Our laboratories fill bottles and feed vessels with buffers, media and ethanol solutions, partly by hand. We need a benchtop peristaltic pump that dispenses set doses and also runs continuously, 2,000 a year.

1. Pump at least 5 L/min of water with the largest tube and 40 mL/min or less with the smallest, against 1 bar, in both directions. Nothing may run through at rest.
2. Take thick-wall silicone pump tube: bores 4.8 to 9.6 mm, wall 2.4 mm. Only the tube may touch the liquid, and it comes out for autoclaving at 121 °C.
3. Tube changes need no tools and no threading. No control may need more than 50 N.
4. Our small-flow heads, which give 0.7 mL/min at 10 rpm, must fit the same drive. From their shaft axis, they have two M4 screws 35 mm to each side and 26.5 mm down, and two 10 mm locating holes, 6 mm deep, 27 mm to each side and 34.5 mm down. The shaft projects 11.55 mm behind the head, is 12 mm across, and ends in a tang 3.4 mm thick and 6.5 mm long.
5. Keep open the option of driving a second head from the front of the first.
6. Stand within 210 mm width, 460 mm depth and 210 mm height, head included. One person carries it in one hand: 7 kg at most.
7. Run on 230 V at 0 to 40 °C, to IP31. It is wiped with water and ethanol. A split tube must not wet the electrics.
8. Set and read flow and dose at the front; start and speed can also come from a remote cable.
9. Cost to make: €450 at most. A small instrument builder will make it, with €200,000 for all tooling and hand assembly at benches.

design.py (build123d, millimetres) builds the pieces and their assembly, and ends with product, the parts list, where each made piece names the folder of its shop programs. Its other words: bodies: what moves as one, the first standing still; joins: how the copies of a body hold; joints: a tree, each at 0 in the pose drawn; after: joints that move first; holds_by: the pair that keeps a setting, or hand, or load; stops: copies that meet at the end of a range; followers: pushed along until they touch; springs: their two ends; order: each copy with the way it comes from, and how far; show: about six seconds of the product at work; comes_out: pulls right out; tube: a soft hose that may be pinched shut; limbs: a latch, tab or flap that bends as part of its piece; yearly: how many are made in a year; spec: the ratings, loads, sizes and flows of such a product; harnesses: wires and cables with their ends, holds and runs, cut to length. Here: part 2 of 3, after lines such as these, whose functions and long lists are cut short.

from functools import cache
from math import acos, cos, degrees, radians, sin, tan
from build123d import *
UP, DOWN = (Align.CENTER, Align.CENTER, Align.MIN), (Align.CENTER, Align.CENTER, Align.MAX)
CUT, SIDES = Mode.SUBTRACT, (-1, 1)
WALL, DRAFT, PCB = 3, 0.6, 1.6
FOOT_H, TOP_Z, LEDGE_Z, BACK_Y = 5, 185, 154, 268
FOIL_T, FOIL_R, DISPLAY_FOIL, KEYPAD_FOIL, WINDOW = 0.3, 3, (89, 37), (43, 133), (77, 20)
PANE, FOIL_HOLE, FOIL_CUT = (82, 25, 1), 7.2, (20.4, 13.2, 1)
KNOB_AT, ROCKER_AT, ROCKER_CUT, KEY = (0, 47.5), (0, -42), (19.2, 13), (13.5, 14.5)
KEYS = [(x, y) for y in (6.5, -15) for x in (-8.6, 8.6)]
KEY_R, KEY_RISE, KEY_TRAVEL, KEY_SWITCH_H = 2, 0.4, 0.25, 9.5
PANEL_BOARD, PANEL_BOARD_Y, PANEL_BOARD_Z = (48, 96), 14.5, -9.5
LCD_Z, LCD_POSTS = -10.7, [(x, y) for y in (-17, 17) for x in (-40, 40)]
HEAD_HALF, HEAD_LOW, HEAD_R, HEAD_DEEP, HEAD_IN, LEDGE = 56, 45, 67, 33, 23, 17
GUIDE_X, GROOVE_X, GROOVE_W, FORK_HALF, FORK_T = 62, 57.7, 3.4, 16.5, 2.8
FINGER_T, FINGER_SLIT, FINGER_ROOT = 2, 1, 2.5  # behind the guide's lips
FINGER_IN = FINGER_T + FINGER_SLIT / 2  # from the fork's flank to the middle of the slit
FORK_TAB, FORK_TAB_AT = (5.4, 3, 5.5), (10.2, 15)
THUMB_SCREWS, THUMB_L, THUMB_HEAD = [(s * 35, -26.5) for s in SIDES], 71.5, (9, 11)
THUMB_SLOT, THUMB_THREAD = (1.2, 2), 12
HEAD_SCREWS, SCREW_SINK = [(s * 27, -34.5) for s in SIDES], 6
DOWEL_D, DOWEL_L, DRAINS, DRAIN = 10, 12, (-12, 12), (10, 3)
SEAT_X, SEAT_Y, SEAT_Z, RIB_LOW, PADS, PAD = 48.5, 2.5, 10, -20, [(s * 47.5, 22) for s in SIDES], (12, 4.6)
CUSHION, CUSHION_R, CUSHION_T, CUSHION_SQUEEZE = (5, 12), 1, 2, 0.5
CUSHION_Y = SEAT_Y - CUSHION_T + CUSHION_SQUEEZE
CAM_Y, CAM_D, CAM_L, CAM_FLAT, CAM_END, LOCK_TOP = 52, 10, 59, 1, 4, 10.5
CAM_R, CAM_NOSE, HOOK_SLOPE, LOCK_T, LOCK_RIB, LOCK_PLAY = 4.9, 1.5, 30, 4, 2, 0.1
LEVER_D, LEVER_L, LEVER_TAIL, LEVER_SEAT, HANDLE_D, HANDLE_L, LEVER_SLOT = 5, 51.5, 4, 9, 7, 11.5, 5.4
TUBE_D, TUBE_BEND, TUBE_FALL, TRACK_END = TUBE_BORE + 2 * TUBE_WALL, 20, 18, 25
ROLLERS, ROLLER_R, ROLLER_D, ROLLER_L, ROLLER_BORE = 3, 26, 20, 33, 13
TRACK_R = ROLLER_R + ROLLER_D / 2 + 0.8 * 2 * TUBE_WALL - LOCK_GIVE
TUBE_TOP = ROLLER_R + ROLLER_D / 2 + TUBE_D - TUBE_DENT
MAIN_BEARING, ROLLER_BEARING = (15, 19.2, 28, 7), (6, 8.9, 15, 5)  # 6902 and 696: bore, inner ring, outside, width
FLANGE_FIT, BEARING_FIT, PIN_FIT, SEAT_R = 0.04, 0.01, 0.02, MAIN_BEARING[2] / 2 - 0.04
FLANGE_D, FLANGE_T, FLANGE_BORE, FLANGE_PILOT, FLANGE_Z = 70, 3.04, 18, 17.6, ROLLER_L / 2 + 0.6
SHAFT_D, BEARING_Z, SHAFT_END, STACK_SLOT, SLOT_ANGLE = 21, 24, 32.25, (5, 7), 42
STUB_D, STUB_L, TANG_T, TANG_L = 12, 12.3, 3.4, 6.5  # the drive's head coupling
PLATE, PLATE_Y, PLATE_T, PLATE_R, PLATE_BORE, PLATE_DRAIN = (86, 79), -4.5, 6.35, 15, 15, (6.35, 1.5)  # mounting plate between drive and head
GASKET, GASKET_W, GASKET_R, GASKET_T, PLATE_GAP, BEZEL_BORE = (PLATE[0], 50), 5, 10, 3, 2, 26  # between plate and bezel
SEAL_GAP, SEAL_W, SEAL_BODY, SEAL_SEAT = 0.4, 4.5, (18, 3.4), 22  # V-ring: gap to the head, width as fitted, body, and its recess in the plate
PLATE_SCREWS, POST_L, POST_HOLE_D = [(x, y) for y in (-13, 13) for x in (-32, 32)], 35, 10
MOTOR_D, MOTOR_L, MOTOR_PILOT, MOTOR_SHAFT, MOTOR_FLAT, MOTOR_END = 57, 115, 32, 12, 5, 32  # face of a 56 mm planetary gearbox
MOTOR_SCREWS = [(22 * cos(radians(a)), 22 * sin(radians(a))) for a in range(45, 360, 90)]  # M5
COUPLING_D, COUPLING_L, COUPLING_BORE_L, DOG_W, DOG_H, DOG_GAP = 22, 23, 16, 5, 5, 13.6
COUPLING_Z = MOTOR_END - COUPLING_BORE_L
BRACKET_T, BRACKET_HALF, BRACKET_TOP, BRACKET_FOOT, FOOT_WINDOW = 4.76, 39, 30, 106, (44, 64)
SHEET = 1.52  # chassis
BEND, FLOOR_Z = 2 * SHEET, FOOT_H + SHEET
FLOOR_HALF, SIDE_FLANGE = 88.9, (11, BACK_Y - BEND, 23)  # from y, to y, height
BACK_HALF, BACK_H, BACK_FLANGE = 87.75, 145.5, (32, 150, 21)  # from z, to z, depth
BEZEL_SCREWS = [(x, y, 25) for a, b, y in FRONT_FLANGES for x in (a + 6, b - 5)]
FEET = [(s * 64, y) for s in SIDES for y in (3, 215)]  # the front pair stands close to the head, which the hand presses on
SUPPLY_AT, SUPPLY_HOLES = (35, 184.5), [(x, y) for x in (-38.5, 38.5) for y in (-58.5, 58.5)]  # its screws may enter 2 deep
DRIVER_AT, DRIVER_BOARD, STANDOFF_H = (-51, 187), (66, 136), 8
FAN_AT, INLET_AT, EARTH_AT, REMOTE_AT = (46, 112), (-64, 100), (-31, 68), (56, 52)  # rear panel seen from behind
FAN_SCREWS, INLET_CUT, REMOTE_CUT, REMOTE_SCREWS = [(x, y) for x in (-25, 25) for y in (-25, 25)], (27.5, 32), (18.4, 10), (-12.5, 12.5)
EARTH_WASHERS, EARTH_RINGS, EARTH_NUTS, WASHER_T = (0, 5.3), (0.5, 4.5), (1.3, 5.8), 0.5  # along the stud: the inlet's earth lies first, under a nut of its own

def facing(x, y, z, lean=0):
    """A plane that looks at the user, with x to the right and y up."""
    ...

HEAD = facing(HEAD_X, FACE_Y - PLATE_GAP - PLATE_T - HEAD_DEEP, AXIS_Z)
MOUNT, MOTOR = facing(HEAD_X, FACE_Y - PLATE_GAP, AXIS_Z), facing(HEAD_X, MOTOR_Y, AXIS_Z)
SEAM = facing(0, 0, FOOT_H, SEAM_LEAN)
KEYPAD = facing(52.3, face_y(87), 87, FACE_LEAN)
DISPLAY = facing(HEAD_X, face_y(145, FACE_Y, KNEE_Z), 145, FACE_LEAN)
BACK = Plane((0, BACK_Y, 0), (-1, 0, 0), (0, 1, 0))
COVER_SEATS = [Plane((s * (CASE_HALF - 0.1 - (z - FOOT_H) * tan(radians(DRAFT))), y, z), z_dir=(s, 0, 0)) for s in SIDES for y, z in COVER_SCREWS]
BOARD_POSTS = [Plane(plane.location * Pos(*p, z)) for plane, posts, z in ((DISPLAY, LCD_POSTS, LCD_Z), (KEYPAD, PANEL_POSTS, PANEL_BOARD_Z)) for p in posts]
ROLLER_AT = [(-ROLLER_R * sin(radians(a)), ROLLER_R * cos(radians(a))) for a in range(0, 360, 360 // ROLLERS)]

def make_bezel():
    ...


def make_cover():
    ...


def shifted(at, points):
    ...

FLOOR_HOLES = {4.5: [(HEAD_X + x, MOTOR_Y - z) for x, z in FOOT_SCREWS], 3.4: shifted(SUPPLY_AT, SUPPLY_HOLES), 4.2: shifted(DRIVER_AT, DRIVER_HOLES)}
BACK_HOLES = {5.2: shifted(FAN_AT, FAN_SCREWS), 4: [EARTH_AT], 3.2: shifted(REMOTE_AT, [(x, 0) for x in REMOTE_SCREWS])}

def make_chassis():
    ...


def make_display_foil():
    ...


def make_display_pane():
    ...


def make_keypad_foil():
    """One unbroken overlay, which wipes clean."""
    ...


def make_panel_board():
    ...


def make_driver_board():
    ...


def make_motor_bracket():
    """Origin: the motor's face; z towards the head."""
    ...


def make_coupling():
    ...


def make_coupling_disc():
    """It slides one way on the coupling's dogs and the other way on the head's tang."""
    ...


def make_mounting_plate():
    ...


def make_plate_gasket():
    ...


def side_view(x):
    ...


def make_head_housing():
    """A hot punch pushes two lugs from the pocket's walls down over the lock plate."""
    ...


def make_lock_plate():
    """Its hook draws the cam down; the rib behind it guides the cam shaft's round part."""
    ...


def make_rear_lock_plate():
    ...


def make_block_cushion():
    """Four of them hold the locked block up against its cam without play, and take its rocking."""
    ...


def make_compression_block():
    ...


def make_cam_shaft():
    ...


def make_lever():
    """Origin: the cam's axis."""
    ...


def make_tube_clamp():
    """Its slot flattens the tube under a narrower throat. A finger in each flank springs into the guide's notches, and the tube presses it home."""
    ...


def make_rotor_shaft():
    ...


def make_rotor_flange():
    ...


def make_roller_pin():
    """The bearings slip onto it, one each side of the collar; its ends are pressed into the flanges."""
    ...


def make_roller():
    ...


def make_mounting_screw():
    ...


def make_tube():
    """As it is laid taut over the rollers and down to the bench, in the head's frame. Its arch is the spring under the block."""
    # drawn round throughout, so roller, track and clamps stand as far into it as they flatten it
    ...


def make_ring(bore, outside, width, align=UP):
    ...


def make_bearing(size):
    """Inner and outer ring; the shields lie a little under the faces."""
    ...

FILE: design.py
def make_screw(d, length, head_d, head_h, key=0, sunk=False):
    """With a hexagon socket of that key, or else a cross recess."""
    top = 0 if sunk else head_h
    with BuildPart() as screw:
        Cylinder(d / 2, length, align=DOWN)
        if sunk:
            Cone(d / 2, head_d / 2, head_h, align=DOWN)
        elif head_h:
            Cylinder(head_d / 2, head_h, align=UP)
            fillet(screw.edges().sort_by(Axis.Z)[-1], 0.4 if key else head_h / 2)
        with BuildSketch(Plane.XY.offset(top)):
            if key:
                RegularPolygon(key / 2, 6, major_radius=False)
            else:
                Rectangle(d * 1.1, d / 4)
                Rectangle(d / 4, d * 1.1)
        extrude(amount=-0.4 * d, mode=CUT)
    return screw.part


def make_nut(d, across, height):
    with BuildPart() as nut:
        with BuildSketch():
            RegularPolygon(across / 2, 6, major_radius=False)
            Circle(d / 2, mode=CUT)
        extrude(amount=height)
    return nut.part


def make_post(d, across, length, stud, depth):
    with BuildPart() as post:
        add(make_nut(d, across, length))
        with Locations((0, 0, -stud)):
            Cylinder(d / 2, stud + length - depth, align=UP)
    return post.part


def make_clinch_nut():
    with BuildPart() as nut:
        add([make_ring(4, 7.9, 2), make_ring(4, 5.4, 0.9, DOWN)])
    return nut.part


def make_pin(d, length):
    with BuildPart() as pin:
        Cylinder(d / 2, length, align=UP)
        chamfer(pin.edges().filter_by(GeomType.CIRCLE), d / 10)
    return pin.part


def make_foot():
    with BuildPart() as foot:
        Cone(8.4, 10, FOOT_H, align=DOWN)
    return foot.part


def make_shaft_seal():
    """A V-ring as it runs: its body grips the head's shaft, and its lip reaches the mounting plate."""
    bore, rim = (STUB_D - PIN_FIT) / 2, SEAL_BODY[0] / 2
    with BuildPart() as seal:
        with BuildSketch(Plane.XZ):
            Polygon((bore, 0), (rim, 0), (rim, 1.8), (rim - 1.7, 2.6), (rim + 1, SEAL_W - 0.5), (rim + 1, SEAL_W), (rim + 0.4, SEAL_W), (bore + 0.8, SEAL_BODY[1]), (bore, SEAL_BODY[1]), align=None)
        revolve(axis=Axis.Z)
    return seal.part


def make_tie_mount():
    with BuildPart() as mount:
        Box(12.5, 12.5, 1, align=UP)
        Box(6, 6, 3.5, align=UP)
        with Locations((0, 0, 1)):
            Box(6, 3.4, 1.4, align=UP, mode=CUT)
    return mount.part


def make_motor():
    with BuildPart() as motor:
        Cylinder(MOTOR_D / 2, MOTOR_L, align=DOWN)
        chamfer(motor.edges().sort_by(Axis.Z)[0], 2)
        Cylinder(MOTOR_PILOT / 2 - 0.02, 4, align=UP)
        Cylinder(MOTOR_SHAFT / 2 + 0.03, 40, mode=CUT)
        with Locations(*MOTOR_SCREWS):
            Hole(2.5, 10)
    return motor.part


def make_motor_shaft():
    with BuildPart() as shaft:
        with Locations((0, 0, -19.9)):
            Cylinder(MOTOR_SHAFT / 2 - 0.01, MOTOR_END + 19.9, align=UP)
        with Locations((0, MOTOR_FLAT, MOTOR_END)):
            Box(MOTOR_SHAFT, 2, 25, align=(Align.CENTER, Align.MIN, Align.MAX), mode=CUT)
    return shaft.part


TERMINALS = dict(zip(("L", "N", "PE", "V-2", "V-", "V+", "V+2"), [16.25 - 9.5 * k for k in range(7)]))


def make_supply():
    with BuildPart() as supply:
        Box(97, 159, 1.5, align=UP)
        with Locations((0, 8.5)):
            Box(97, 142, 30, align=UP)
        with Locations((TERMINALS["V-2"], -70)):
            Box(68, 15, 17, align=UP)
            with GridLocations(9.5, 0, 8, 1):
                Box(1.5, 15, 25, align=UP)
        with Locations(*[(x, -71, 17) for x in TERMINALS.values()]):
            Cylinder(3.3, 2.5, align=UP)
        with Locations((0, 8.5, 30)), GridLocations(0, 10, 1, 12):
            Box(76, 4, 2, mode=CUT)
        with Locations(*SUPPLY_HOLES):
            Cylinder(1.5, 3.5, align=UP, mode=CUT)
    return supply.part


def make_fan_frame():
    with BuildPart() as frame:
        with BuildSketch(Plane.XY, Plane.XY.offset(21)):
            RectangleRounded(60, 60, 4.2)
        extrude(amount=4)
        Cylinder(29.8, 25, align=UP)
        Hole(28.5)
        Cylinder(15.5, 3, align=UP)
        with PolarLocations(22, 3, -90):
            Box(15, 3.8, 3, align=UP)
        with Locations(*FAN_SCREWS):
            Hole(2.15)
    return frame.part


def make_fan_rotor():
    with BuildPart() as rotor:
        with Locations((0, 0, 3.4)):
            Cylinder(15.5, 21, align=UP)
        with Locations((0, 0, 14)), PolarLocations(20, 7):
            Box(13.5, 1, 20, rotation=(35, 0, 0))
    return rotor.part


INLET_TABS = {"L": (-7, 3), "N": (7, 3), "PE": (0, 7)}


def make_inlet():
    with BuildPart() as inlet:
        with BuildSketch():
            RectangleRounded(31, 36, 2)
        extrude(amount=3)
        with BuildSketch():
            RectangleRounded(INLET_CUT[0] - 0.4, INLET_CUT[1] - 0.4, 2.3)
        extrude(amount=-24)
        with BuildSketch(Plane.XY.offset(3)), Locations((0, 5)):
            Polygon((-12.3, -8.3), (12.3, -8.3), (12.3, 3.3), (7.3, 8.3), (-7.3, 8.3), (-12.3, 3.3), align=None)  # IEC 60320 C14
        extrude(amount=-16.5, mode=CUT)
        for pole, at in INLET_TABS.items():
            with Locations((*at, -14)):
                Box(2, 4, 15.5 if pole == "PE" else 12.5, align=UP)
            with Locations((*at, -24)):
                Box(0.8, 6.3, 8, align=DOWN)
        with BuildSketch(Plane.XZ):  # snaps
            Polygon((13.2, -1.6), (13.2, -8.5), (14.5, -1.6), align=None)
            mirror(about=Plane.YZ)
        extrude(amount=4, both=True)
        with BuildSketch(Plane.XY.offset(3)), Locations((0, -10.2)):  # fuse drawer
            Rectangle(24, 8)
            Rectangle(23, 7, mode=CUT)
        extrude(amount=-1.5, mode=CUT)
    return inlet.part


def make_remote_socket():
    """Its flange lies inside the panel, on z = 0."""
    with BuildPart() as socket:
        Box(30.8, 12.5, 3, align=DOWN)
        Box(19, 10.5, 8, align=DOWN)
        with BuildSketch() as shell:
            Trapezoid(17, 7.9, 80, rotation=180)
            fillet(shell.vertices(), 2)
        extrude(amount=6)
        with Locations(*[(2.77 * (k / 2 - 2), 1.42 * (-1) ** k, 6) for k in range(9)]):
            Hole(0.55, 5)
        with Locations(*[(x, 0) for x in REMOTE_SCREWS]):
            Hole(1.5)
    return socket.part


def make_lcd():
    with BuildPart() as lcd:
        Box(86, 40, PCB, align=DOWN)
        Box(80, 24, 7.5, align=UP)
        with Locations((0, 0, 2)):
            Box(64, 19, 8, align=UP, mode=CUT)
        with Locations((22, 0, -PCB)):  # socket
            Box(14, 4.5, 6, align=DOWN)
        with Locations(*LCD_POSTS):
            Hole(1.25)
    return lcd.part


def make_lcd_glass():
    with BuildPart() as glass:
        with Locations((0, 0, 2)):
            Box(64, 19, 5, align=UP)
    return glass.part


def make_encoder():
    with BuildPart() as encoder:
        Box(12, 13.2, -PANEL_BOARD_Z - WALL, align=DOWN)
        Cylinder(3.5, 7, align=UP)
        with Locations((0, 0, 7)):
            Hole(2.55, 10)
    return encoder.part


def make_encoder_shaft():
    with BuildPart() as shaft:
        with Locations((0, 0, 15)):
            Cylinder(2.5, 17.4, align=DOWN)
            Cylinder(3, 7.5, align=DOWN)
        with Locations((0, -1.5, 15)):
            Box(6, 3, 7, align=(Align.CENTER, Align.MAX, Align.MAX), mode=CUT)
    return shaft.part


def make_knob():
    with BuildPart() as knob:
        Cylinder(8.5, 16, align=UP)
        chamfer(knob.edges().sort_by(Axis.Z)[-1], 0.6)
        with Locations((0, 0, 1.5)), PolarLocations(8.5, 40, 4.5):
            Box(0.5, 0.5, 12, rotation=(0, 0, 45), align=UP, mode=CUT)
        Cylinder(6.25, 2.5, align=UP, mode=CUT)
        Cylinder(3.03, 13, align=UP, mode=CUT)
        with Locations(Location((0, 0, 6), (90, 0, 0))):
            Cylinder(1.5, 9, align=UP, mode=CUT)
        with Locations((0, 8.5, 16)):
            Box(0.8, 8, 0.6, mode=CUT)
    return knob.part


SWITCH_TABS, SWITCH_POLES = (0, -7), {"L": 3.6, "N": -3.6}
ROCKER_Z, ROCKER_TILT, POLES = 1, 10, [(0, y) for y in SWITCH_POLES.values()]
SWITCH_ROOM, SWITCH_FLOOR, POLE_WALL = (16.9, 11.3, 14), -11.3, (3.2, 8.9)
BLADE, BLADE_TILT, FULCRUM_Z, TERMINAL_T = (16, 3.6, 0.5), 12, -9.2, 0.8
PLUNGER_D, PLUNGER_L, STEM_D, STEM_L, SPRING_SEAT = 2.4, 4, 3.6, 8, 0.5
PLUNGER_REACH = ((ROCKER_Z - FULCRUM_Z) * cos(radians(BLADE_TILT)) - BLADE[2] - PLUNGER_D / 2) / cos(radians(ROCKER_TILT + BLADE_TILT))
SPRING_D, SPRING_WIRE, SPRING_L = 2.2, 0.3, PLUNGER_REACH + PLUNGER_D / 2 - PLUNGER_L - SPRING_SEAT


def make_switch():
    with BuildPart() as switch:
        Box(21, 15, 2, align=UP)
        chamfer(switch.edges().group_by(Axis.Z)[-1], 0.5)
        Box(ROCKER_CUT[0] - 0.3, ROCKER_CUT[1] - 0.3, 12.5, align=DOWN)
        with BuildSketch(Plane.XZ):  # snaps
            Polygon((9.4, -2.2), (9.4, -8), (10.15, -2.9), align=None)
            mirror(about=Plane.YZ)
        extrude(amount=2.9, both=True)
        with Locations((0, 0, SWITCH_FLOOR)):
            Box(*SWITCH_ROOM, align=UP, mode=CUT)
            Box(SWITCH_ROOM[0], *POLE_WALL, align=UP)  # it parts the poles and stops the rocker
            for x in (*SWITCH_TABS, -SWITCH_TABS[1]):  # each blade's fulcrum, fixed contact and rest
                with Locations(*shifted((x, 0), POLES)):
                    Box(TERMINAL_T, BLADE[1], FULCRUM_Z - SWITCH_FLOOR - (abs(x) + TERMINAL_T / 2) * tan(radians(BLADE_TILT)), align=UP)
        with Locations((0, 0, ROCKER_Z)):
            Cylinder(0.65, 12.2, rotation=(90, 0, 0), mode=CUT)
        with Locations(*[(x, y, -12.5) for x in SWITCH_TABS for y in SWITCH_POLES.values()]):
            Box(TERMINAL_T, 4.8, 7.5, align=DOWN)
    return switch.part


def make_rocker():
    with BuildPart() as rocker:
        with BuildSketch(Plane.XZ):
            Circle(8.3)
            Polygon((0, 1.3), (-8.3, 2.8), (-8.3, -2), (8.3, -2), (8.3, 2.8), align=None, mode=Mode.INTERSECT)
        extrude(amount=5.5, both=True)
        Cylinder(0.6, 12.1, rotation=(90, 0, 0))
        with Locations(*POLES):  # a stem for each spring and plunger
            Cylinder(STEM_D / 2, STEM_L, align=DOWN)
            with Locations((0, 0, -SPRING_SEAT)):
                Cylinder(PLUNGER_D / 2 + 0.05, STEM_L, align=DOWN, mode=CUT)
    return rocker.part


def make_rocker_plunger():
    """Origin: the centre of its round end, which rides up the contact blade and tips it over the fulcrum."""
    with BuildPart() as plunger:
        Cylinder(PLUNGER_D / 2, PLUNGER_L - PLUNGER_D / 2, align=UP)
        Sphere(PLUNGER_D / 2)
    return plunger.part


def make_contact_blade():
    with BuildPart() as blade:
        Box(*BLADE, align=UP)
    return blade.part


def make_key_switch():
    with BuildPart() as switch:
        Box(6, 6, 3.5, align=UP)
        with Locations((0, 0, 3.5)):
            Hole(1.85, 1.3)
    return switch.part


def make_key_button():
    with BuildPart() as button:
        with Locations((0, 0, KEY_SWITCH_H)):
            Cylinder(1.75, KEY_SWITCH_H - 2.7, align=DOWN)
    return button.part


def on(plane, xy=(0, 0), z=0, flip=False, turn=0):
    """A place on one of the product's planes; flipped, the piece's z points the other way."""
    return plane.location * Location((*xy, z), (0, 180 * flip, turn))


ROTOR = Plane(on(HEAD, turn=SLOT_ANGLE))
COUPLING = Plane(on(MOTOR, z=COUPLING_Z, turn=SLOT_ANGLE))
KNOB = Plane(on(KEYPAD, KNOB_AT, 2.5, turn=205))
ROCKER, BLADES = Plane(on(KEYPAD, ROCKER_AT, ROCKER_Z) * Rot(Y=-ROCKER_TILT)), Plane(on(KEYPAD, ROCKER_AT, FULCRUM_Z) * Rot(Y=BLADE_TILT))
FLOOR, UNDER = Plane.XY.offset(FLOOR_Z), Plane.XY.offset(FOOT_H)
TIES = [on(FLOOR, (18, 34)), on(FLOOR, (-78, 95), turn=90), on(FLOOR, (70, 70), turn=90), on(FLOOR, (44, 60), turn=90),
        on(FLOOR, (70, 160), 30, turn=90), on(FLOOR, (-6, 160), 30, turn=90), on(FLOOR, (20, 190), 30, turn=90)]  # on the floor and on the supply

if __name__ == "__main__":
    main_inner, main_outer = make_bearing(MAIN_BEARING)
    small_inner, small_outer = make_bearing(ROLLER_BEARING)
    housing, fork, disc, roller, mounting_screw = make_head_housing(), make_tube_clamp(), make_rotor_flange(), make_roller(), make_mounting_screw()
    roller_pin, dowel, head_washer, insert = make_roller_pin(), make_pin(DOWEL_D, DOWEL_L), make_ring(5.3, 10, 1), make_ring(5, 6, 8, DOWN)
    head_screw, motor_screw, plate_screw = make_screw(5, 55, 8.5, 5, 4), make_screw(5, 12, 8.5, 5, 4), make_screw(4, 16, 8.96, 2.48, 2.5, True)
    cover_screw, foot_screw, supply_screw, board_screw = make_screw(4, 8, 8.4, 2.2, 0, True), make_screw(4, 6, 8, 3.1), make_screw(3, 4, 5.6, 2.4), make_screw(3, 6, 5.6, 2.4)
    bezel_screw, panel_screw, fan_screw = make_screw(2.9, 9.5, 5.5, 2.4), make_screw(2.2, 6.5, 4.2, 1.8), make_screw(4.8, 9.5, 9.1, 4)
    clinch_nut, standoff, foot, tie_mount, earth_nut = make_clinch_nut(), make_ring(3, 4.2, STANDOFF_H), make_foot(), make_tie_mount(), make_nut(4, 7, 3.2)
    key_switch, key_button, post, jack_post = make_key_switch(), make_key_button(), make_post(4, 7, POST_L, 8, 12), make_post(3, 5, 4.5, 5, 3.8)
    rocker_spring, plunger, blade = make_ring(SPRING_D - 2 * SPRING_WIRE, SPRING_D, SPRING_L), make_rocker_plunger(), make_contact_blade()
    earth_washer, supply_washer = make_ring(4.3, 8, WASHER_T), make_ring(3.2, 7, WASHER_T)
    cushion, ledge = make_block_cushion(), Pos(Y=CUSHION_Y) * Rot(X=-90 - DRAFT) * Pos(Y=-SEAT_Z - 0.5 - CUSHION[1] / 2)
    roller_ends = [on(HEAD, p, flip=f) * Pos(Z=ROLLER_L / 2) for p in ROLLER_AT for f in (0, 1)]
    assembly = Compound(children=[
        Location() * make_chassis(),  # Chassis-1
        Location() * make_bezel(),  # Bezel-1
        Location() * make_cover(),  # Cover-1
        *[on(p) * cover_screw for p in COVER_SEATS],  # Cover screw
        *[on(p, z=(FLOOR_HALF if p.origin.Z < 30 else BACK_HALF) - SHEET - abs(p.origin.X), flip=True) * clinch_nut for p in COVER_SEATS],  # Clinch nut
        *[on(UNDER, p) * foot for p in FEET],  # Foot
        *[place * tie_mount for place in TIES],  # Tie mount
        *[on(facing(*p), z=-SHEET, flip=True) * bezel_screw for p in BEZEL_SCREWS],  # Bezel screw
        on(FLOOR, SUPPLY_AT) * make_supply(),  # Power supply-1
        *[on(UNDER, p, flip=True) * supply_washer for p in FLOOR_HOLES[3.4]],  # Supply washer
        *[on(UNDER, p, -WASHER_T, True) * supply_screw for p in FLOOR_HOLES[3.4]],  # Supply screw
        *[on(UNDER, p) * standoff for p in FLOOR_HOLES[4.2]],  # Standoff
        on(UNDER, DRIVER_AT, STANDOFF_H) * make_driver_board(),  # Driver board-1
        *[on(UNDER, p, STANDOFF_H + PCB) * board_screw for p in FLOOR_HOLES[4.2]],  # Board screw
        on(BACK, FAN_AT, -SHEET, True) * make_fan_frame(),  # Fan frame-1
        on(BACK, FAN_AT, -SHEET, True) * make_fan_rotor(),  # Fan rotor-1
        *[on(BACK, p) * fan_screw for p in BACK_HOLES[5.2]],  # Fan screw
        on(BACK, INLET_AT) * make_inlet(),  # Mains inlet-1
        on(BACK, EARTH_AT, flip=True) * make_pin(4, 12),  # Earth stud-1
        *[on(BACK, EARTH_AT, -SHEET - z, True) * earth_washer for z in EARTH_WASHERS],  # Earth washer
        *[on(BACK, EARTH_AT, -SHEET - z, True) * earth_nut for z in EARTH_NUTS],  # Earth nut
        on(BACK, REMOTE_AT, -SHEET) * make_remote_socket(),  # Remote socket-1
        *[on(BACK, p) * jack_post for p in BACK_HOLES[3.2]],  # Socket screw
        on(DISPLAY, z=-FOIL_T) * make_display_foil(),  # Display foil-1
        on(DISPLAY, z=-FOIL_T - PANE[2]) * make_display_pane(),  # Display pane-1
        on(DISPLAY, z=LCD_Z) * make_lcd(),  # Display module-1
        on(DISPLAY, z=LCD_Z) * make_lcd_glass(),  # Display screen-1
        *[on(p, z=-PCB, flip=True) * panel_screw for p in BOARD_POSTS],  # Panel screw
        on(KEYPAD, z=-FOIL_T) * make_keypad_foil(),  # Keypad foil-1
        on(KEYPAD, z=PANEL_BOARD_Z - PCB) * make_panel_board(),  # Panel board-1
        *[on(KEYPAD, p, PANEL_BOARD_Z) * key_switch for p in KEYS],  # Key switch
        *[on(KEYPAD, p, PANEL_BOARD_Z) * key_button for p in KEYS],  # Key button
        on(KEYPAD, KNOB_AT, -WALL) * make_encoder(),  # Encoder-1
        on(KNOB, z=-2.5 - WALL) * make_encoder_shaft(),  # Encoder shaft-1
        on(KEYPAD, KNOB_AT) * make_nut(7, 10, 2),  # Encoder nut-1
        on(KNOB) * make_knob(),  # Knob-1
        on(KNOB, (0, -6.5), 6) * Rot(X=90) * make_screw(3, 5, 0, 0, 1.5),  # Knob screw-1
        on(KEYPAD, ROCKER_AT) * make_switch(),  # Power switch-1
        on(ROCKER) * make_rocker(),  # Power rocker-1
        *[on(ROCKER, p, -SPRING_SEAT - SPRING_L) * rocker_spring for p in POLES],  # Rocker spring
        *[on(ROCKER, p, -PLUNGER_REACH) * plunger for p in POLES],  # Rocker plunger
        *[on(BLADES, p) * blade for p in POLES],  # Contact blade
        on(MOTOR) * make_motor_bracket(),  # Motor bracket-1
        *[on(UNDER, p, flip=True) * foot_screw for p in FLOOR_HOLES[4.5]],  # Bracket screw
        *[on(MOTOR, p, BRACKET_T) * post for p in PLATE_SCREWS],  # Post
        on(MOTOR) * make_motor(),  # Gear motor-1
        *[on(MOTOR, p, BRACKET_T) * motor_screw for p in MOTOR_SCREWS],  # Motor screw
        on(COUPLING, z=-COUPLING_Z) * make_motor_shaft(),  # Motor shaft-1
        on(COUPLING) * make_coupling(),  # Coupling-1
        on(COUPLING, (0, MOTOR_FLAT + 6), COUPLING_BORE_L / 2) * Rot(X=-90) * make_screw(5, 6, 0, 0, 2.5),  # Set screw-1
        on(COUPLING, z=COUPLING_L - DOG_H) * make_coupling_disc(),  # Coupling disc-1
        on(MOUNT) * make_mounting_plate(),  # Mounting plate-1
        on(MOUNT, z=-GASKET_T) * make_plate_gasket(),  # Plate gasket-1
        *[on(MOUNT, p, -1) * dowel for p in HEAD_SCREWS],  # Head dowel
        *[on(MOUNT, p, PLATE_T - 0.22) * plate_screw for p in PLATE_SCREWS],  # Plate screw
        *[on(HEAD, flip=f) * housing for f in (0, 1)],  # Head housing
        *[on(HEAD, p, HEAD_DEEP - SCREW_SINK) * head_washer for p in HEAD_SCREWS],  # Housing washer
        *[on(HEAD, p, HEAD_DEEP - SCREW_SINK + 1) * head_screw for p in HEAD_SCREWS],  # Housing screw
        *[on(HEAD, p, SCREW_SINK - HEAD_DEEP, True) * insert for p in HEAD_SCREWS],  # Insert
        *[on(HEAD, p, HEAD_DEEP, turn=a) * mounting_screw for p, a in zip(THUMB_SCREWS, (-15, -50))],  # Mounting screw
        on(HEAD, (0, CAM_Y), HEAD_DEEP - WALL - LOCK_T) * make_lock_plate(),  # Lock plate-1
        on(HEAD, (0, CAM_Y), WALL + LOCK_T - HEAD_DEEP) * make_rear_lock_plate(),  # Rear lock plate-1
        *[on(HEAD, flip=f) * ledge * Pos(X=s * SEAT_X) * cushion for f in (0, 1) for s in SIDES],  # Block cushion
        *[on(HEAD, flip=f) * Pos(Z=BEARING_Z) * main_outer for f in (0, 1)],  # Main bearing outer
        *[on(HEAD, flip=f) * Pos(Z=BEARING_Z) * main_inner for f in (0, 1)],  # Main bearing inner
        on(ROTOR) * make_rotor_shaft(),  # Rotor shaft-1
        on(HEAD, z=-HEAD_DEEP - SEAL_GAP, flip=True) * make_shaft_seal(),  # Shaft seal-1
        *[on(HEAD, flip=f) * Pos(Z=FLANGE_Z) * disc for f in (0, 1)],  # Rotor flange
        *[on(HEAD, p) * roller_pin for p in ROLLER_AT],  # Roller pin
        *[on(HEAD, p) * roller for p in ROLLER_AT],  # Roller
        *[end * Pos(Z=-ROLLER_BEARING[3]) * small_outer for end in roller_ends],  # Roller bearing outer
        *[end * Pos(Z=-ROLLER_BEARING[3]) * small_inner for end in roller_ends],  # Roller bearing inner
        on(HEAD) * make_compression_block(),  # Compression block-1
        on(HEAD, (0, CAM_Y)) * make_cam_shaft(),  # Cam shaft-1
        on(HEAD, (0, CAM_Y)) * Rot(Y=90) * make_lever(),  # Lever-1
        *[on(HEAD, flip=f) * side_view(GROOVE_X).location * fork for f in (1, 0)],  # Tube clamp
        on(HEAD) * make_tube(),  # Tube-1
    ])


def point(plane, xy=(0, 0), z=0):
    return [round(v, 3) for v in plane.from_local_coords((*xy, z))]


def way(plane, x=0, y=0, z=1):
    return [round(v, 5) for v in plane.x_dir * x + plane.y_dir * y + plane.z_dir * z]


def copies(name, last, first=1):
    return [f"{name}-{k}" for k in range(first, last + 1)]


def bearing(kind, k):
    return [f"{kind} bearing {ring}-{k}" for ring in ("outer", "inner")]


def put(names, start=None, travel=20, **more):
    return {"put": [names] if isinstance(names, str) else names, **({"from": start, "travel": travel} if start else {}), **more}


def made(folder, material, finish, **more):
    return {"folder": folder, "material": material, "finish": finish, **more}


def unit(name, material, finish, grams, **more):
    return {"bought": name, "material": material, "finish": finish, "grams": grams, **more}


def threads(d, pitch, places, z0, z1, male=False):
    return [{"male": male, "d": d, "pitch": pitch, "from": [*p, z0], "to": [*p, z1]} for p in places]


FRONT, REAR, ABOVE, BELOW, LEFT, RIGHT = [0, -1, 0], [0, 1, 0], [0, 0, 1], [0, 0, -1], [-1, 0, 0], [1, 0, 0]
OUT, IN, MIDDLE = way(KEYPAD), way(KEYPAD, z=-1), [(0, 0)]
GEAR_MOTOR = "brushless planetary gear motor 57 mm, 24 V 100 W, Hall sensors, 5:1, 600 rpm, 1.5 N m"
FAN, LCD = "axial fan 60 x 60 x 25, 24 V, 38 m3/h", "graphic LCD module 128 x 32 dots, serial, backlit, 86 x 40, 5 V"
ENCODER = "rotary encoder EC11 type, 20 detents, D shaft 6 x 15, with push switch, 5 V"
SWITCH = "snap-in mains rocker switch 21 x 15, two poles, 250 V 6 A, 3 N, plunger springs of free length 7, 1.5 N/mm"
TACT = "SMD tactile switch 6 x 6, 9.5 high, 1.6 N, 12 V 50 mA"

def harness(name, a, route, b, size, wires, after="Mains inlet-1", cover=None):
    """Wires (net, pin at a, pin at b, colour, amps) along a route of free lengths, points and tie mounts."""
    mounts = {copy: Plane(place) for copy, place in zip(copies("Tie mount", len(TIES)), TIES) if copy in route}
    return {"name": name, "after": after, "ends": {"a": a, "b": b}, "runs": [{"via": ["a", *route, "b"], **({"cover": cover} if cover else {})}],
            "holds": {copy: {"tie": copy, "at": point(plane, z=6.5), "along": way(plane, 1, 0, 0)} for copy, plane in mounts.items()},
            "wires": [[net, f"a.{p}", f"b.{q}", f"{size} {colour}", amps] for net, p, q, colour, amps in wires]}


def ends(copy, by, out, pins, **more):
    return {"on": copy, "by": by, "at": [sum(v) / len(pins) for v in zip(*pins.values())], "out": out, "pins": pins, **more}


def socket(board, ref):
    return {"board": f"{board} board-1", "ref": ref}


def inlet_tabs(*poles):
    return ends("Mains inlet-1", "spade 6.3", FRONT, {pole: point(BACK, *shifted(INLET_AT, [INLET_TABS[pole]]), -26) for pole in poles})


def switch_tabs(x):
    return ends("Power switch-1", "spade 4.8", IN, {pole: point(KEYPAD, (ROCKER_AT[0] + x, ROCKER_AT[1] + y), -14) for pole, y in SWITCH_POLES.items()})


def supply_screws(*poles):
    return ends("Power supply-1", "fork", FRONT, {pole: point(FLOOR, (SUPPLY_AT[0] + TERMINALS[pole], SUPPLY_AT[1] - 71), 17) for pole in poles}, row=ABOVE)


def earth_ring(z, out):
    return {"on": "Earth stud-1", "by": "ring M4", "at": point(BACK, EARTH_AT, -SHEET - z), "out": out, "row": FRONT}


def motor_leads(xy):
    return {"on": "Gear motor-1", "by": "lead", "at": point(MOTOR, xy, -MOTOR_L), "out": REAR, "row": RIGHT}


def one_to_one(nets, colours, amps):
    return [(net, k, k, colour, amps) for k, (net, colour) in enumerate(zip(nets.split(), colours.split()), 1)]


def act(name, joint, grip, at, by, curve):
    return {"act": name, "joint": joint, "from": curve[0][0], "to": curve[-1][0], "grip": grip, "at": at, "hold": "Cover-1", "by": by, "curve": curve, "source": "worked"}


def mains(tag):
    return [(pole + tag, pole, pole, colour, 1.6) for pole, colour in (("L", "brown"), ("N", "blue"))]


LEVER_GRIP, BLOCK_GRIP, TUBE_GRIP = point(HEAD, (LEVER_L - 4, CAM_Y)), point(HEAD, (0, 24)), point(HEAD, (140, -30))
LOCK_PLATES = ["Lock plate-1", "Rear lock plate-1"]
TUBE_DRAG, TUBE_SPRING = [["Tube-1", fork] for fork in copies("Tube clamp", 2)], [["Compression block-1", "Tube-1"]]
CAM_DRAG = [*[["Cam shaft-1", plate] for plate in LOCK_PLATES], *TUBE_SPRING, *[["Compression block-1", c] for c in copies("Block cushion", 4)]]
TOGGLES = [[f"Rocker plunger-{k}", f"Contact blade-{k}"] for k in (1, 2)]
CLAMP_GRIP = point(HEAD, (GROOVE_X + FORK_TAB[2], FORK_TAB_AT[1]), FORK_TAB_AT[0])
BLOCK_REST, CAM_CATCH = round(TUBE_TOP - TRACK_R, 1), 5  # the hand presses the block from the one height to the other, and the cam draws it home

product = {
    "name": "Dispensing peristaltic pump", "yearly": 2000,
    "pieces": {
        "Chassis": made("chassis", "galvanised steel DX51D", "zinc steel"),
        "Bezel": made("bezel", "ABS V0", "#e9e7e1 plastic"),
        "Cover": made("cover", "ABS V0", "#e9e7e1 plastic"),
        "Display foil": made("display_foil", "PC", "black plastic"),
        "Display pane": made("display_pane", "PC", "clear"),
        "Keypad foil": made("keypad_foil", "PC", "black plastic"),
        "Panel board": made("panel_board", "FR4", "green"),
        "Driver board": made("driver_board", "FR4", "green"),
        "Motor bracket": made("motor_bracket", "mild steel S235", "zinc steel"),
        "Coupling": made("coupling", "steel C45", "blackened steel"),
        "Coupling disc": made("coupling_disc", "phosphor bronze", "bronze"),  # greased
        "Plate gasket": made("plate_gasket", "foam", "black rubber"),  # closed cells, self-adhesive
        "Mounting plate": made("mounting_plate", "aluminium 6061-T6", "black anodised", threads=threads(4, 0.7, THUMB_SCREWS, PLATE_T, 0)),
        "Head housing": made("head_housing", "PC", "#8f8ca2 frosted clear"),
        "Lock plate": made("lock_plate", "acetal (POM)", "white plastic"),
        "Rear lock plate": made("rear_lock_plate", "acetal (POM)", "white plastic"),
        "Block cushion": made("block_cushion", "rubber", "black rubber"),  # EPDM, 65 Shore A, self-adhesive
        "Rotor shaft": made("rotor_shaft", "stainless steel 303", "stainless steel"),
        "Rotor flange": made("rotor_flange", "stainless steel 304", "stainless steel"),
        "Roller pin": made("roller_pin", "stainless steel 303", "stainless steel"),
        "Roller": made("roller", "stainless steel 303", "stainless steel"),
        "Compression block": made("compression_block", "PPS-GF40", "black plastic"),
        "Cam shaft": made("cam_shaft", "stainless steel 303", "stainless steel"),
        "Lever": made("lever", "stainless steel 303", "polished stainless steel"),
        "Tube clamp": made("tube_clamp", "acetal (POM)", "black plastic"),
        "Mounting screw": made("mounting_screw", "cold-heading steel C10C", "blackened steel", threads=threads(4, 0.7, MIDDLE, -THUMB_L, THUMB_THREAD - THUMB_L, True)),
        "Tube": unit("silicone pump tube, size 36, 9.6 x 2.4", "silicone", "#cfdcdc translucent", 52, tube=TUBE_D),
        "Gear motor": unit(GEAR_MOTOR, "steel", "black paint", 1500, threads=threads(5, 0.8, MOTOR_SCREWS, 0, -10)),
        "Motor shaft": unit(GEAR_MOTOR, "steel", "steel", 45),
        "Power supply": unit("enclosed switching power supply, 85-264 V AC to 24 V DC, 150 W", "aluminium", "aluminium", 480, threads=threads(3, 0.5, SUPPLY_HOLES, 0, 3.5)),
        "Fan frame": unit(FAN, "pbt, glass-filled", "black plastic", 38), "Fan rotor": unit(FAN, "pbt, glass-filled", "dark grey plastic", 26),
        "Mains inlet": unit("IEC appliance inlet C14, 10 A, with fuse 5 x 20 T3.15 A, snap-in, 1.5 mm panel", "pa6", "black plastic", 17),
        "Remote socket": unit("D-sub 9 panel socket, solder cups, M3 nuts", "zinc steel", "zinc steel", 8, threads=threads(3, 0.5, [(x, 0) for x in REMOTE_SCREWS], 0, -3)),
        "Display module": unit(LCD, "glass-filled epoxy board", "#44586c paint", 18), "Display screen": unit(LCD, "glass", "#7cc0f0 plastic, lit", 15),
        "Encoder": unit(ENCODER, "zinc steel", "zinc steel", 4.5, threads=threads(7, 0.75, MIDDLE, 0.5, 7, True)), "Encoder shaft": unit(ENCODER, "aluminium", "aluminium", 1.2),
        "Encoder nut": unit("thin panel nut M7x0.75, hexagon 10, 2 thick, brass", "brass", "nickel", 0.8, threads=threads(7, 0.75, MIDDLE, 0, 2)),
        "Knob": unit("control knob with set screw, 17 x 16, 6 mm shaft, aluminium", "aluminium", "black anodised", 7.9,
                     threads=[{"male": False, "d": 3, "pitch": 0.5, "from": [0, -3, 6], "to": [0, -8, 6]}]),
        "Power switch": unit(SWITCH, "pa66", "black plastic", 2.2), "Power rocker": unit(SWITCH, "pa66", "black plastic", 0.9),
        "Rocker spring": unit(SWITCH, "spring steel", "steel", 0.03), "Rocker plunger": unit(SWITCH, "pa66", "white plastic", 0.02), "Contact blade": unit(SWITCH, "brass", "silver", 0.25),
        "Key switch": unit(TACT, "pa6", "black plastic", 0.25), "Key button": unit(TACT, "pom", "grey plastic", 0.03),
        "Post": unit("male-female hexagon standoff M4 x 35 + 8, 7 across flats, steel", "zinc steel", "zinc steel", 11,
                     threads=threads(4, 0.7, MIDDLE, 0, -8, True) + threads(4, 0.7, MIDDLE, POST_L, POST_L - 12)),
        "Earth washer": unit("toothed lock washer DIN 6798 A, M4", "spring steel", "zinc steel", 0.1),
        "Tie mount": unit("self-adhesive cable tie mount 12.5 x 12.5", "pa66", "white plastic", 0.4),
        "Shaft seal": unit("V-ring seal VA-12, for 12 mm shafts, NBR", "rubber", "black rubber", 0.6),
        "Socket screw": unit("D-sub jack post, hexagon 5 x 4.5, female 4-40 UNC, stud M3 x 5", "brass", "nickel", 0.9, threads=threads(3, 0.5, MIDDLE, 0, -5, True)),
        "Head dowel": {"bought": "ISO2338 10x12", "finish": "stainless steel"},
        "Cover screw": unit("countersunk screw ISO 7046 M4x8, cross recess, stainless", "stainless steel 304", "stainless steel", 1.1, threads=threads(4, 0.7, MIDDLE, -2.2, -8, True)),
        "Housing screw": {"bought": "ISO4762 M5x55", "finish": "blackened steel"},
        **{name: {"bought": size} for name, size in {
            "Main bearing outer": "BEARING 6902", "Main bearing inner": "BEARING 6902", "Roller bearing outer": "BEARING 696", "Roller bearing inner": "BEARING 696",
            "Housing washer": "ISO7089 M5", "Insert": "INSERT M5x8", "Clinch nut": "CLINCH M4", "Standoff": "STANDOFF M3x8",
            "Earth stud": "STUD M4x12", "Earth nut": "ISO4032 M4", "Foot": "FOOT 20x5", "Plate screw": "ISO10642 M4x16", "Motor screw": "ISO4762 M5x12",
            "Set screw": "ISO4026 M5x6", "Knob screw": "ISO4026 M3x5", "Bracket screw": "ISO7045 M4x6", "Supply screw": "ISO7045 M3x4", "Supply washer": "ISO7089 M3", "Board screw": "ISO7045 M3x6",
            "Bezel screw": "TAPPING 2.9x9.5", "Panel screw": "TAPPING 2.2x6.5", "Fan screw": "TAPPING 4.8x9.5"}.items()}},
    "bodies": {
        "frame": ["Chassis-1"],
        "rotor": ["Rotor shaft-1", "Shaft seal-1", "Coupling-1", "Coupling disc-1", "Set screw-1", "Motor shaft-1", *copies("Rotor flange", 2), *copies("Main bearing inner", 2),
                  *copies("Roller pin", 3), *copies("Roller bearing inner", 6)],
        **{f"roller {k}": [f"Roller-{k}", *copies("Roller bearing outer", 2 * k, 2 * k - 1)] for k in (1, 2, 3)},
        "block": ["Compression block-1"], "lever": ["Cam shaft-1", "Lever-1"], "tube": ["Tube-1"],
        **{f"clamp {k}": [f"Tube clamp-{k}"] for k in (1, 2)},
        "knob": ["Encoder shaft-1", "Knob-1", "Knob screw-1"], "rocker": ["Power rocker-1", *copies("Rocker spring", 2)], "fan": ["Fan rotor-1"],
        **{f"plunger {k}": [f"Rocker plunger-{k}"] for k in (1, 2)}, **{f"blade {k}": [f"Contact blade-{k}"] for k in (1, 2)},
        **{f"button {k}": [f"Key button-{k}"] for k in (1, 2, 3, 4)}},
    "joins": [
        *[[c, "Chassis-1", "press"] for c in (*copies("Clinch nut", 6), *copies("Standoff", 4), "Earth stud-1")],  # self-clinching: the sheet flows into their grooves
        *[[c, "Chassis-1", "glue"] for c in (*copies("Foot", 4), *copies("Tie mount", 4))], *[[c, "Power supply-1", "glue"] for c in copies("Tie mount", 7, 5)],
        ["Mains inlet-1", "Chassis-1", "snap"], ["Power switch-1", "Bezel-1", "snap"],
        ["Display foil-1", "Bezel-1", "glue"], ["Keypad foil-1", "Bezel-1", "glue"], ["Display pane-1", "Bezel-1", "glue"],
        *[[c, "Panel board-1", "solder"] for c in (*copies("Key switch", 4), "Encoder-1")],
        *[[f"Head housing-{k}", c, how] for k, plate in enumerate(LOCK_PLATES, 1) for c, how in ((plate, "stake"), (f"Main bearing outer-{k}", "press"))],
        *[[f"Block cushion-{n}", f"Head housing-{(n + 1) // 2}", "glue"] for n in range(1, 5)],
        ["Plate gasket-1", "Mounting plate-1", "glue"], *[[c, "Mounting plate-1", "press"] for c in copies("Head dowel", 2)],
        *[[f"Roller bearing outer-{n}", f"Roller-{(n + 1) // 2}", "press"] for n in range(1, 7)],
        *[[c, into, "glue"] for name, count, into in (("Set screw", 1, "Coupling-1"), ("Motor screw", 4, "Gear motor-1"), ("Post", 4, "Motor bracket-1"),
                                                      ("Bracket screw", 4, "Motor bracket-1")) for c in copies(name, count)],  # thread locker
        *[[screw, post, "glue"] for screw, post in zip(copies("Plate screw", 4), copies("Post", 4))],  # thread locker
        *[[f"Insert-{k}", "Head housing-2", "press"] for k in (1, 2)],  # knurled, and set with heat
        *[[f"{c}-{k}", "Rotor shaft-1", "press"] for c in ("Rotor flange", "Main bearing inner") for k in (1, 2)],
        *[[pin, disc, "press"] for pin in copies("Roller pin", 3) for disc in copies("Rotor flange", 2)],
        ["Shaft seal-1", "Rotor shaft-1", "press"],  # stretched onto it
        ["Lever-1", "Cam shaft-1", "press"]],
    "joints": [
        # motor shaft, coupling and rotor turn as one, without the sliding of the coupling disc
        # the head comes off by its two mounting screws; that stands in the order and has no joint
        {"name": "rotor", "type": "hinge", "on": "frame", "moves": "rotor", "at": point(HEAD), "axis": REAR},
        *[{"name": f"roller {k}", "type": "hinge", "on": "rotor", "moves": f"roller {k}", "at": point(HEAD, p), "axis": REAR} for k, p in enumerate(ROLLER_AT, 1)],
        {"name": "block", "type": "slide", "on": "frame", "moves": "block", "at": point(HEAD, (0, CAM_Y)), "axis": ABOVE, "range": [0, 60], "after": {"lever": 180}, "comes_out": True, "holds_by": "hand"},
        {"name": "lever", "type": "hinge", "on": "block", "moves": "lever", "at": point(HEAD, (0, CAM_Y)), "axis": FRONT, "range": [0, 180], "holds_by": ["Cam shaft-1", "Lock plate-1"]},
        {"name": "tube", "type": "slide", "on": "frame", "moves": "tube", "at": point(HEAD), "axis": ABOVE, "range": [0, 40], "after": {"lever": 180, "block": 60}, "comes_out": True},
        *[{"name": f"clamp {k}", "type": "slide", "on": "frame", "moves": f"clamp {k}", "at": point(HEAD, (s * GROOVE_X, 0)), "axis": ABOVE,
           "range": [0, 36], "after": {"lever": 180, "block": 60, "tube": 40}, "comes_out": True,
           "holds_by": [f"Tube clamp-{k}", "Head housing-1"]} for k, s in enumerate(SIDES, 1)],
        {"name": "knob", "type": "turn-slide", "on": "frame", "moves": "knob", "at": point(KNOB), "axis": IN, "range": [0, 0.5]},  # pushed to confirm
        {"name": "power", "type": "hinge", "on": "frame", "moves": "rocker", "at": point(ROCKER), "axis": way(KEYPAD, 0, 1, 0), "range": [0, 2 * ROCKER_TILT]},
        *[{"name": f"plunger {k}", "type": "slide", "on": "rocker", "moves": f"plunger {k}", "at": point(ROCKER, p, -PLUNGER_REACH), "axis": way(ROCKER), "range": [0, 0.8]} for k, p in enumerate(POLES, 1)],
        *[{"name": f"blade {k}", "type": "hinge", "on": "frame", "moves": f"blade {k}", "at": point(BLADES, p), "axis": way(KEYPAD, 0, -1, 0), "range": [0, 2 * BLADE_TILT]} for k, p in enumerate(POLES, 1)],
        {"name": "fan", "type": "hinge", "on": "frame", "moves": "fan", "at": point(BACK, FAN_AT, -SHEET), "axis": REAR},
        # the finger presses a button through its embossed key, whose flexing has no joint
        *[{"name": f"button {k}", "type": "slide", "on": "frame", "moves": f"button {k}", "at": point(KEYPAD, p, PANEL_BOARD_Z + KEY_SWITCH_H), "axis": IN, "range": [0, KEY_TRAVEL]} for k, p in enumerate(KEYS, 1)]],
    "limbs": [{"name": f"finger {k}{n}", "of": f"Tube clamp-{k}", "box": [[s * side * FORK_HALF - FINGER_IN, FINGER_ROOT, -2], [s * side * FORK_HALF + FINGER_IN, LEDGE + 2, 2]],
               "at": point(HEAD, (side * GROOVE_X, FINGER_ROOT), -s * (FORK_HALF - FINGER_T / 2)), "axis": [s, 0, 0], "range": [0, 3.5]}
              for k, side in enumerate(SIDES, 1) for n, s in enumerate(SIDES, 1)],
    "followers": [*[{"joint": f"finger {k}{n}", "between": [f"finger {k}{n}", f"Head housing-{n}"], "toward": -1} for k in (1, 2) for n in (1, 2)],
                  *[{"joint": f"plunger {k}", "between": pair, "toward": -1} for k, pair in enumerate(TOGGLES, 1)],
                  *[{"joint": f"blade {k}", "between": pair[::-1], "toward": 1} for k, pair in enumerate(TOGGLES, 1)]],
    "springs": [{"copy": f"Rocker spring-{k}", "from": ["rocker", point(ROCKER, p, -SPRING_SEAT)], "to": [f"plunger {k}", point(ROCKER, p, -SPRING_SEAT - SPRING_L)]} for k, p in enumerate(POLES, 1)],
    "stops": [*[{"joint": "lever", "at": a, "between": ["Lever-1", "Compression block-1"]} for a in (0, 180)],
              *[{"joint": "power", "at": a, "between": ["Power rocker-1", "Power switch-1"]} for a in (0, 2 * ROCKER_TILT)],
              *[{"joint": f"blade {k}", "at": a, "between": [f"Contact blade-{k}", "Power switch-1"]} for k in (1, 2) for a in (0, 2 * BLADE_TILT)],
              {"joint": "block", "at": 0, "between": ["Compression block-1", "Block cushion-1"]},
              *[{"joint": f"clamp {k}", "at": 0, "between": [f"Tube clamp-{k}", "Head housing-1"]} for k in (1, 2)]],
    "order": [
        put("Chassis-1"), put(copies("Clinch nut", 3), RIGHT, 5), put(copies("Clinch nut", 6, 4), LEFT, 5), put(copies("Standoff", 4), BELOW), put("Earth stud-1", REAR),
        put("Earth washer-1", FRONT), put(copies("Foot", 4), BELOW), put(copies("Tie mount", 4), ABOVE),
        {"group": "front", "steps": [
            put("Bezel-1"), put("Display pane-1", OUT), put(["Display foil-1", "Keypad foil-1"], OUT), put(["Display module-1", "Display screen-1"], IN, 60),
            put(copies("Panel screw", 4), IN),
            {"group": "panel", "steps": [put("Panel board-1"), put(["Encoder-1", "Encoder shaft-1"], OUT), *[put([f"Key switch-{k}", f"Key button-{k}"], OUT) for k in (1, 2, 3, 4)]]},
            put("@panel", IN, 40), put(copies("Panel screw", 8, 5), IN), put("Encoder nut-1", OUT), put("Knob-1", OUT), put("Knob screw-1", way(KNOB, 0, -1, 0), 10),
            put(["Power switch-1", "Power rocker-1", *copies("Rocker spring", 2), *copies("Rocker plunger", 2), *copies("Contact blade", 2)], OUT, 30)]},
        put("@front", FRONT, 60), put(copies("Bezel screw", 4), REAR, 70),
        {"group": "drive", "steps": [
            put(["Gear motor-1", "Motor shaft-1"]), put("Coupling-1", FRONT), put("Set screw-1", way(COUPLING, 0, 1, 0), 10),
            put("Motor bracket-1", FRONT, 70), put(copies("Motor screw", 4), FRONT, 40), put(copies("Post", 4), FRONT)]},
        put("Power supply-1", path=[[0, 0, 3], [0, -14, 0], [0, 0, 160]]), put(copies("Supply washer", 4), BELOW), put(copies("Supply screw", 4), BELOW),
        put("@drive", path=[[0, 3.6 + PLATE_GAP, 0], [0, 0, 32], [0, 66, 0], [0, 0, 160]]), put(copies("Bracket screw", 4), BELOW), put(copies("Tie mount", 7, 5), ABOVE),
        put("Driver board-1", ABOVE, 160), put(copies("Board screw", 4), ABOVE),
        put("Remote socket-1", FRONT), put(copies("Socket screw", 2), REAR), put(["Fan frame-1", "Fan rotor-1"], FRONT), put(copies("Fan screw", 4), REAR), put("Mains inlet-1", REAR, 40),
        put("Earth nut-1", FRONT), put("Earth washer-2", FRONT), put("Earth nut-2", FRONT),
        put("Cover-1", way(SEAM, 0, 1, 0), 190), put(copies("Cover screw", 3), LEFT), put(copies("Cover screw", 6, 4), RIGHT),
        {"group": "mount", "steps": [put("Mounting plate-1"), put(copies("Head dowel", 2), FRONT), put("Plate gasket-1", REAR)]},
        put("Coupling disc-1", FRONT), put("@mount", FRONT), put(copies("Plate screw", 4), FRONT),
        {"group": "head", "steps": [
            put("Rotor shaft-1"), put("Rotor flange-2", REAR, 40),
            *[step for k in (1, 2, 3) for step in (
                {"group": f"roller {k}", "steps": [put(f"Roller-{k}"), put(bearing("Roller", 2 * k), REAR), put(f"Roller pin-{k}", FRONT, 45), put(bearing("Roller", 2 * k - 1), FRONT)]},
                put(f"@roller {k}", FRONT, 45))],
            put("Rotor flange-1", FRONT), put(bearing("Main", 1), FRONT, 25), put(bearing("Main", 2), REAR, 25),
            put("Tube-1", ABOVE, 60), put(copies("Tube clamp", 2), BELOW, 60),
            {"group": "block", "steps": [put("Compression block-1"), put("Cam shaft-1", FRONT, 60), put("Lever-1", RIGHT, 60)]},
            put("@block", ABOVE, 60),
            {"group": "rear half", "steps": [put("Head housing-2"), put("Rear lock plate-1", FRONT), put(copies("Block cushion", 4, 3), FRONT), put(copies("Insert", 2), REAR)]}, put("@rear half", REAR, 50),
            {"group": "front half", "steps": [put("Head housing-1"), put("Lock plate-1", REAR), put(copies("Block cushion", 2), REAR)]}, put("@front half", FRONT, 40),
            put(copies("Housing washer", 2), FRONT), put(copies("Housing screw", 2), FRONT, 45), put("Shaft seal-1", REAR)]},
        put("@head", FRONT), put(copies("Mounting screw", 2), FRONT, 80)],
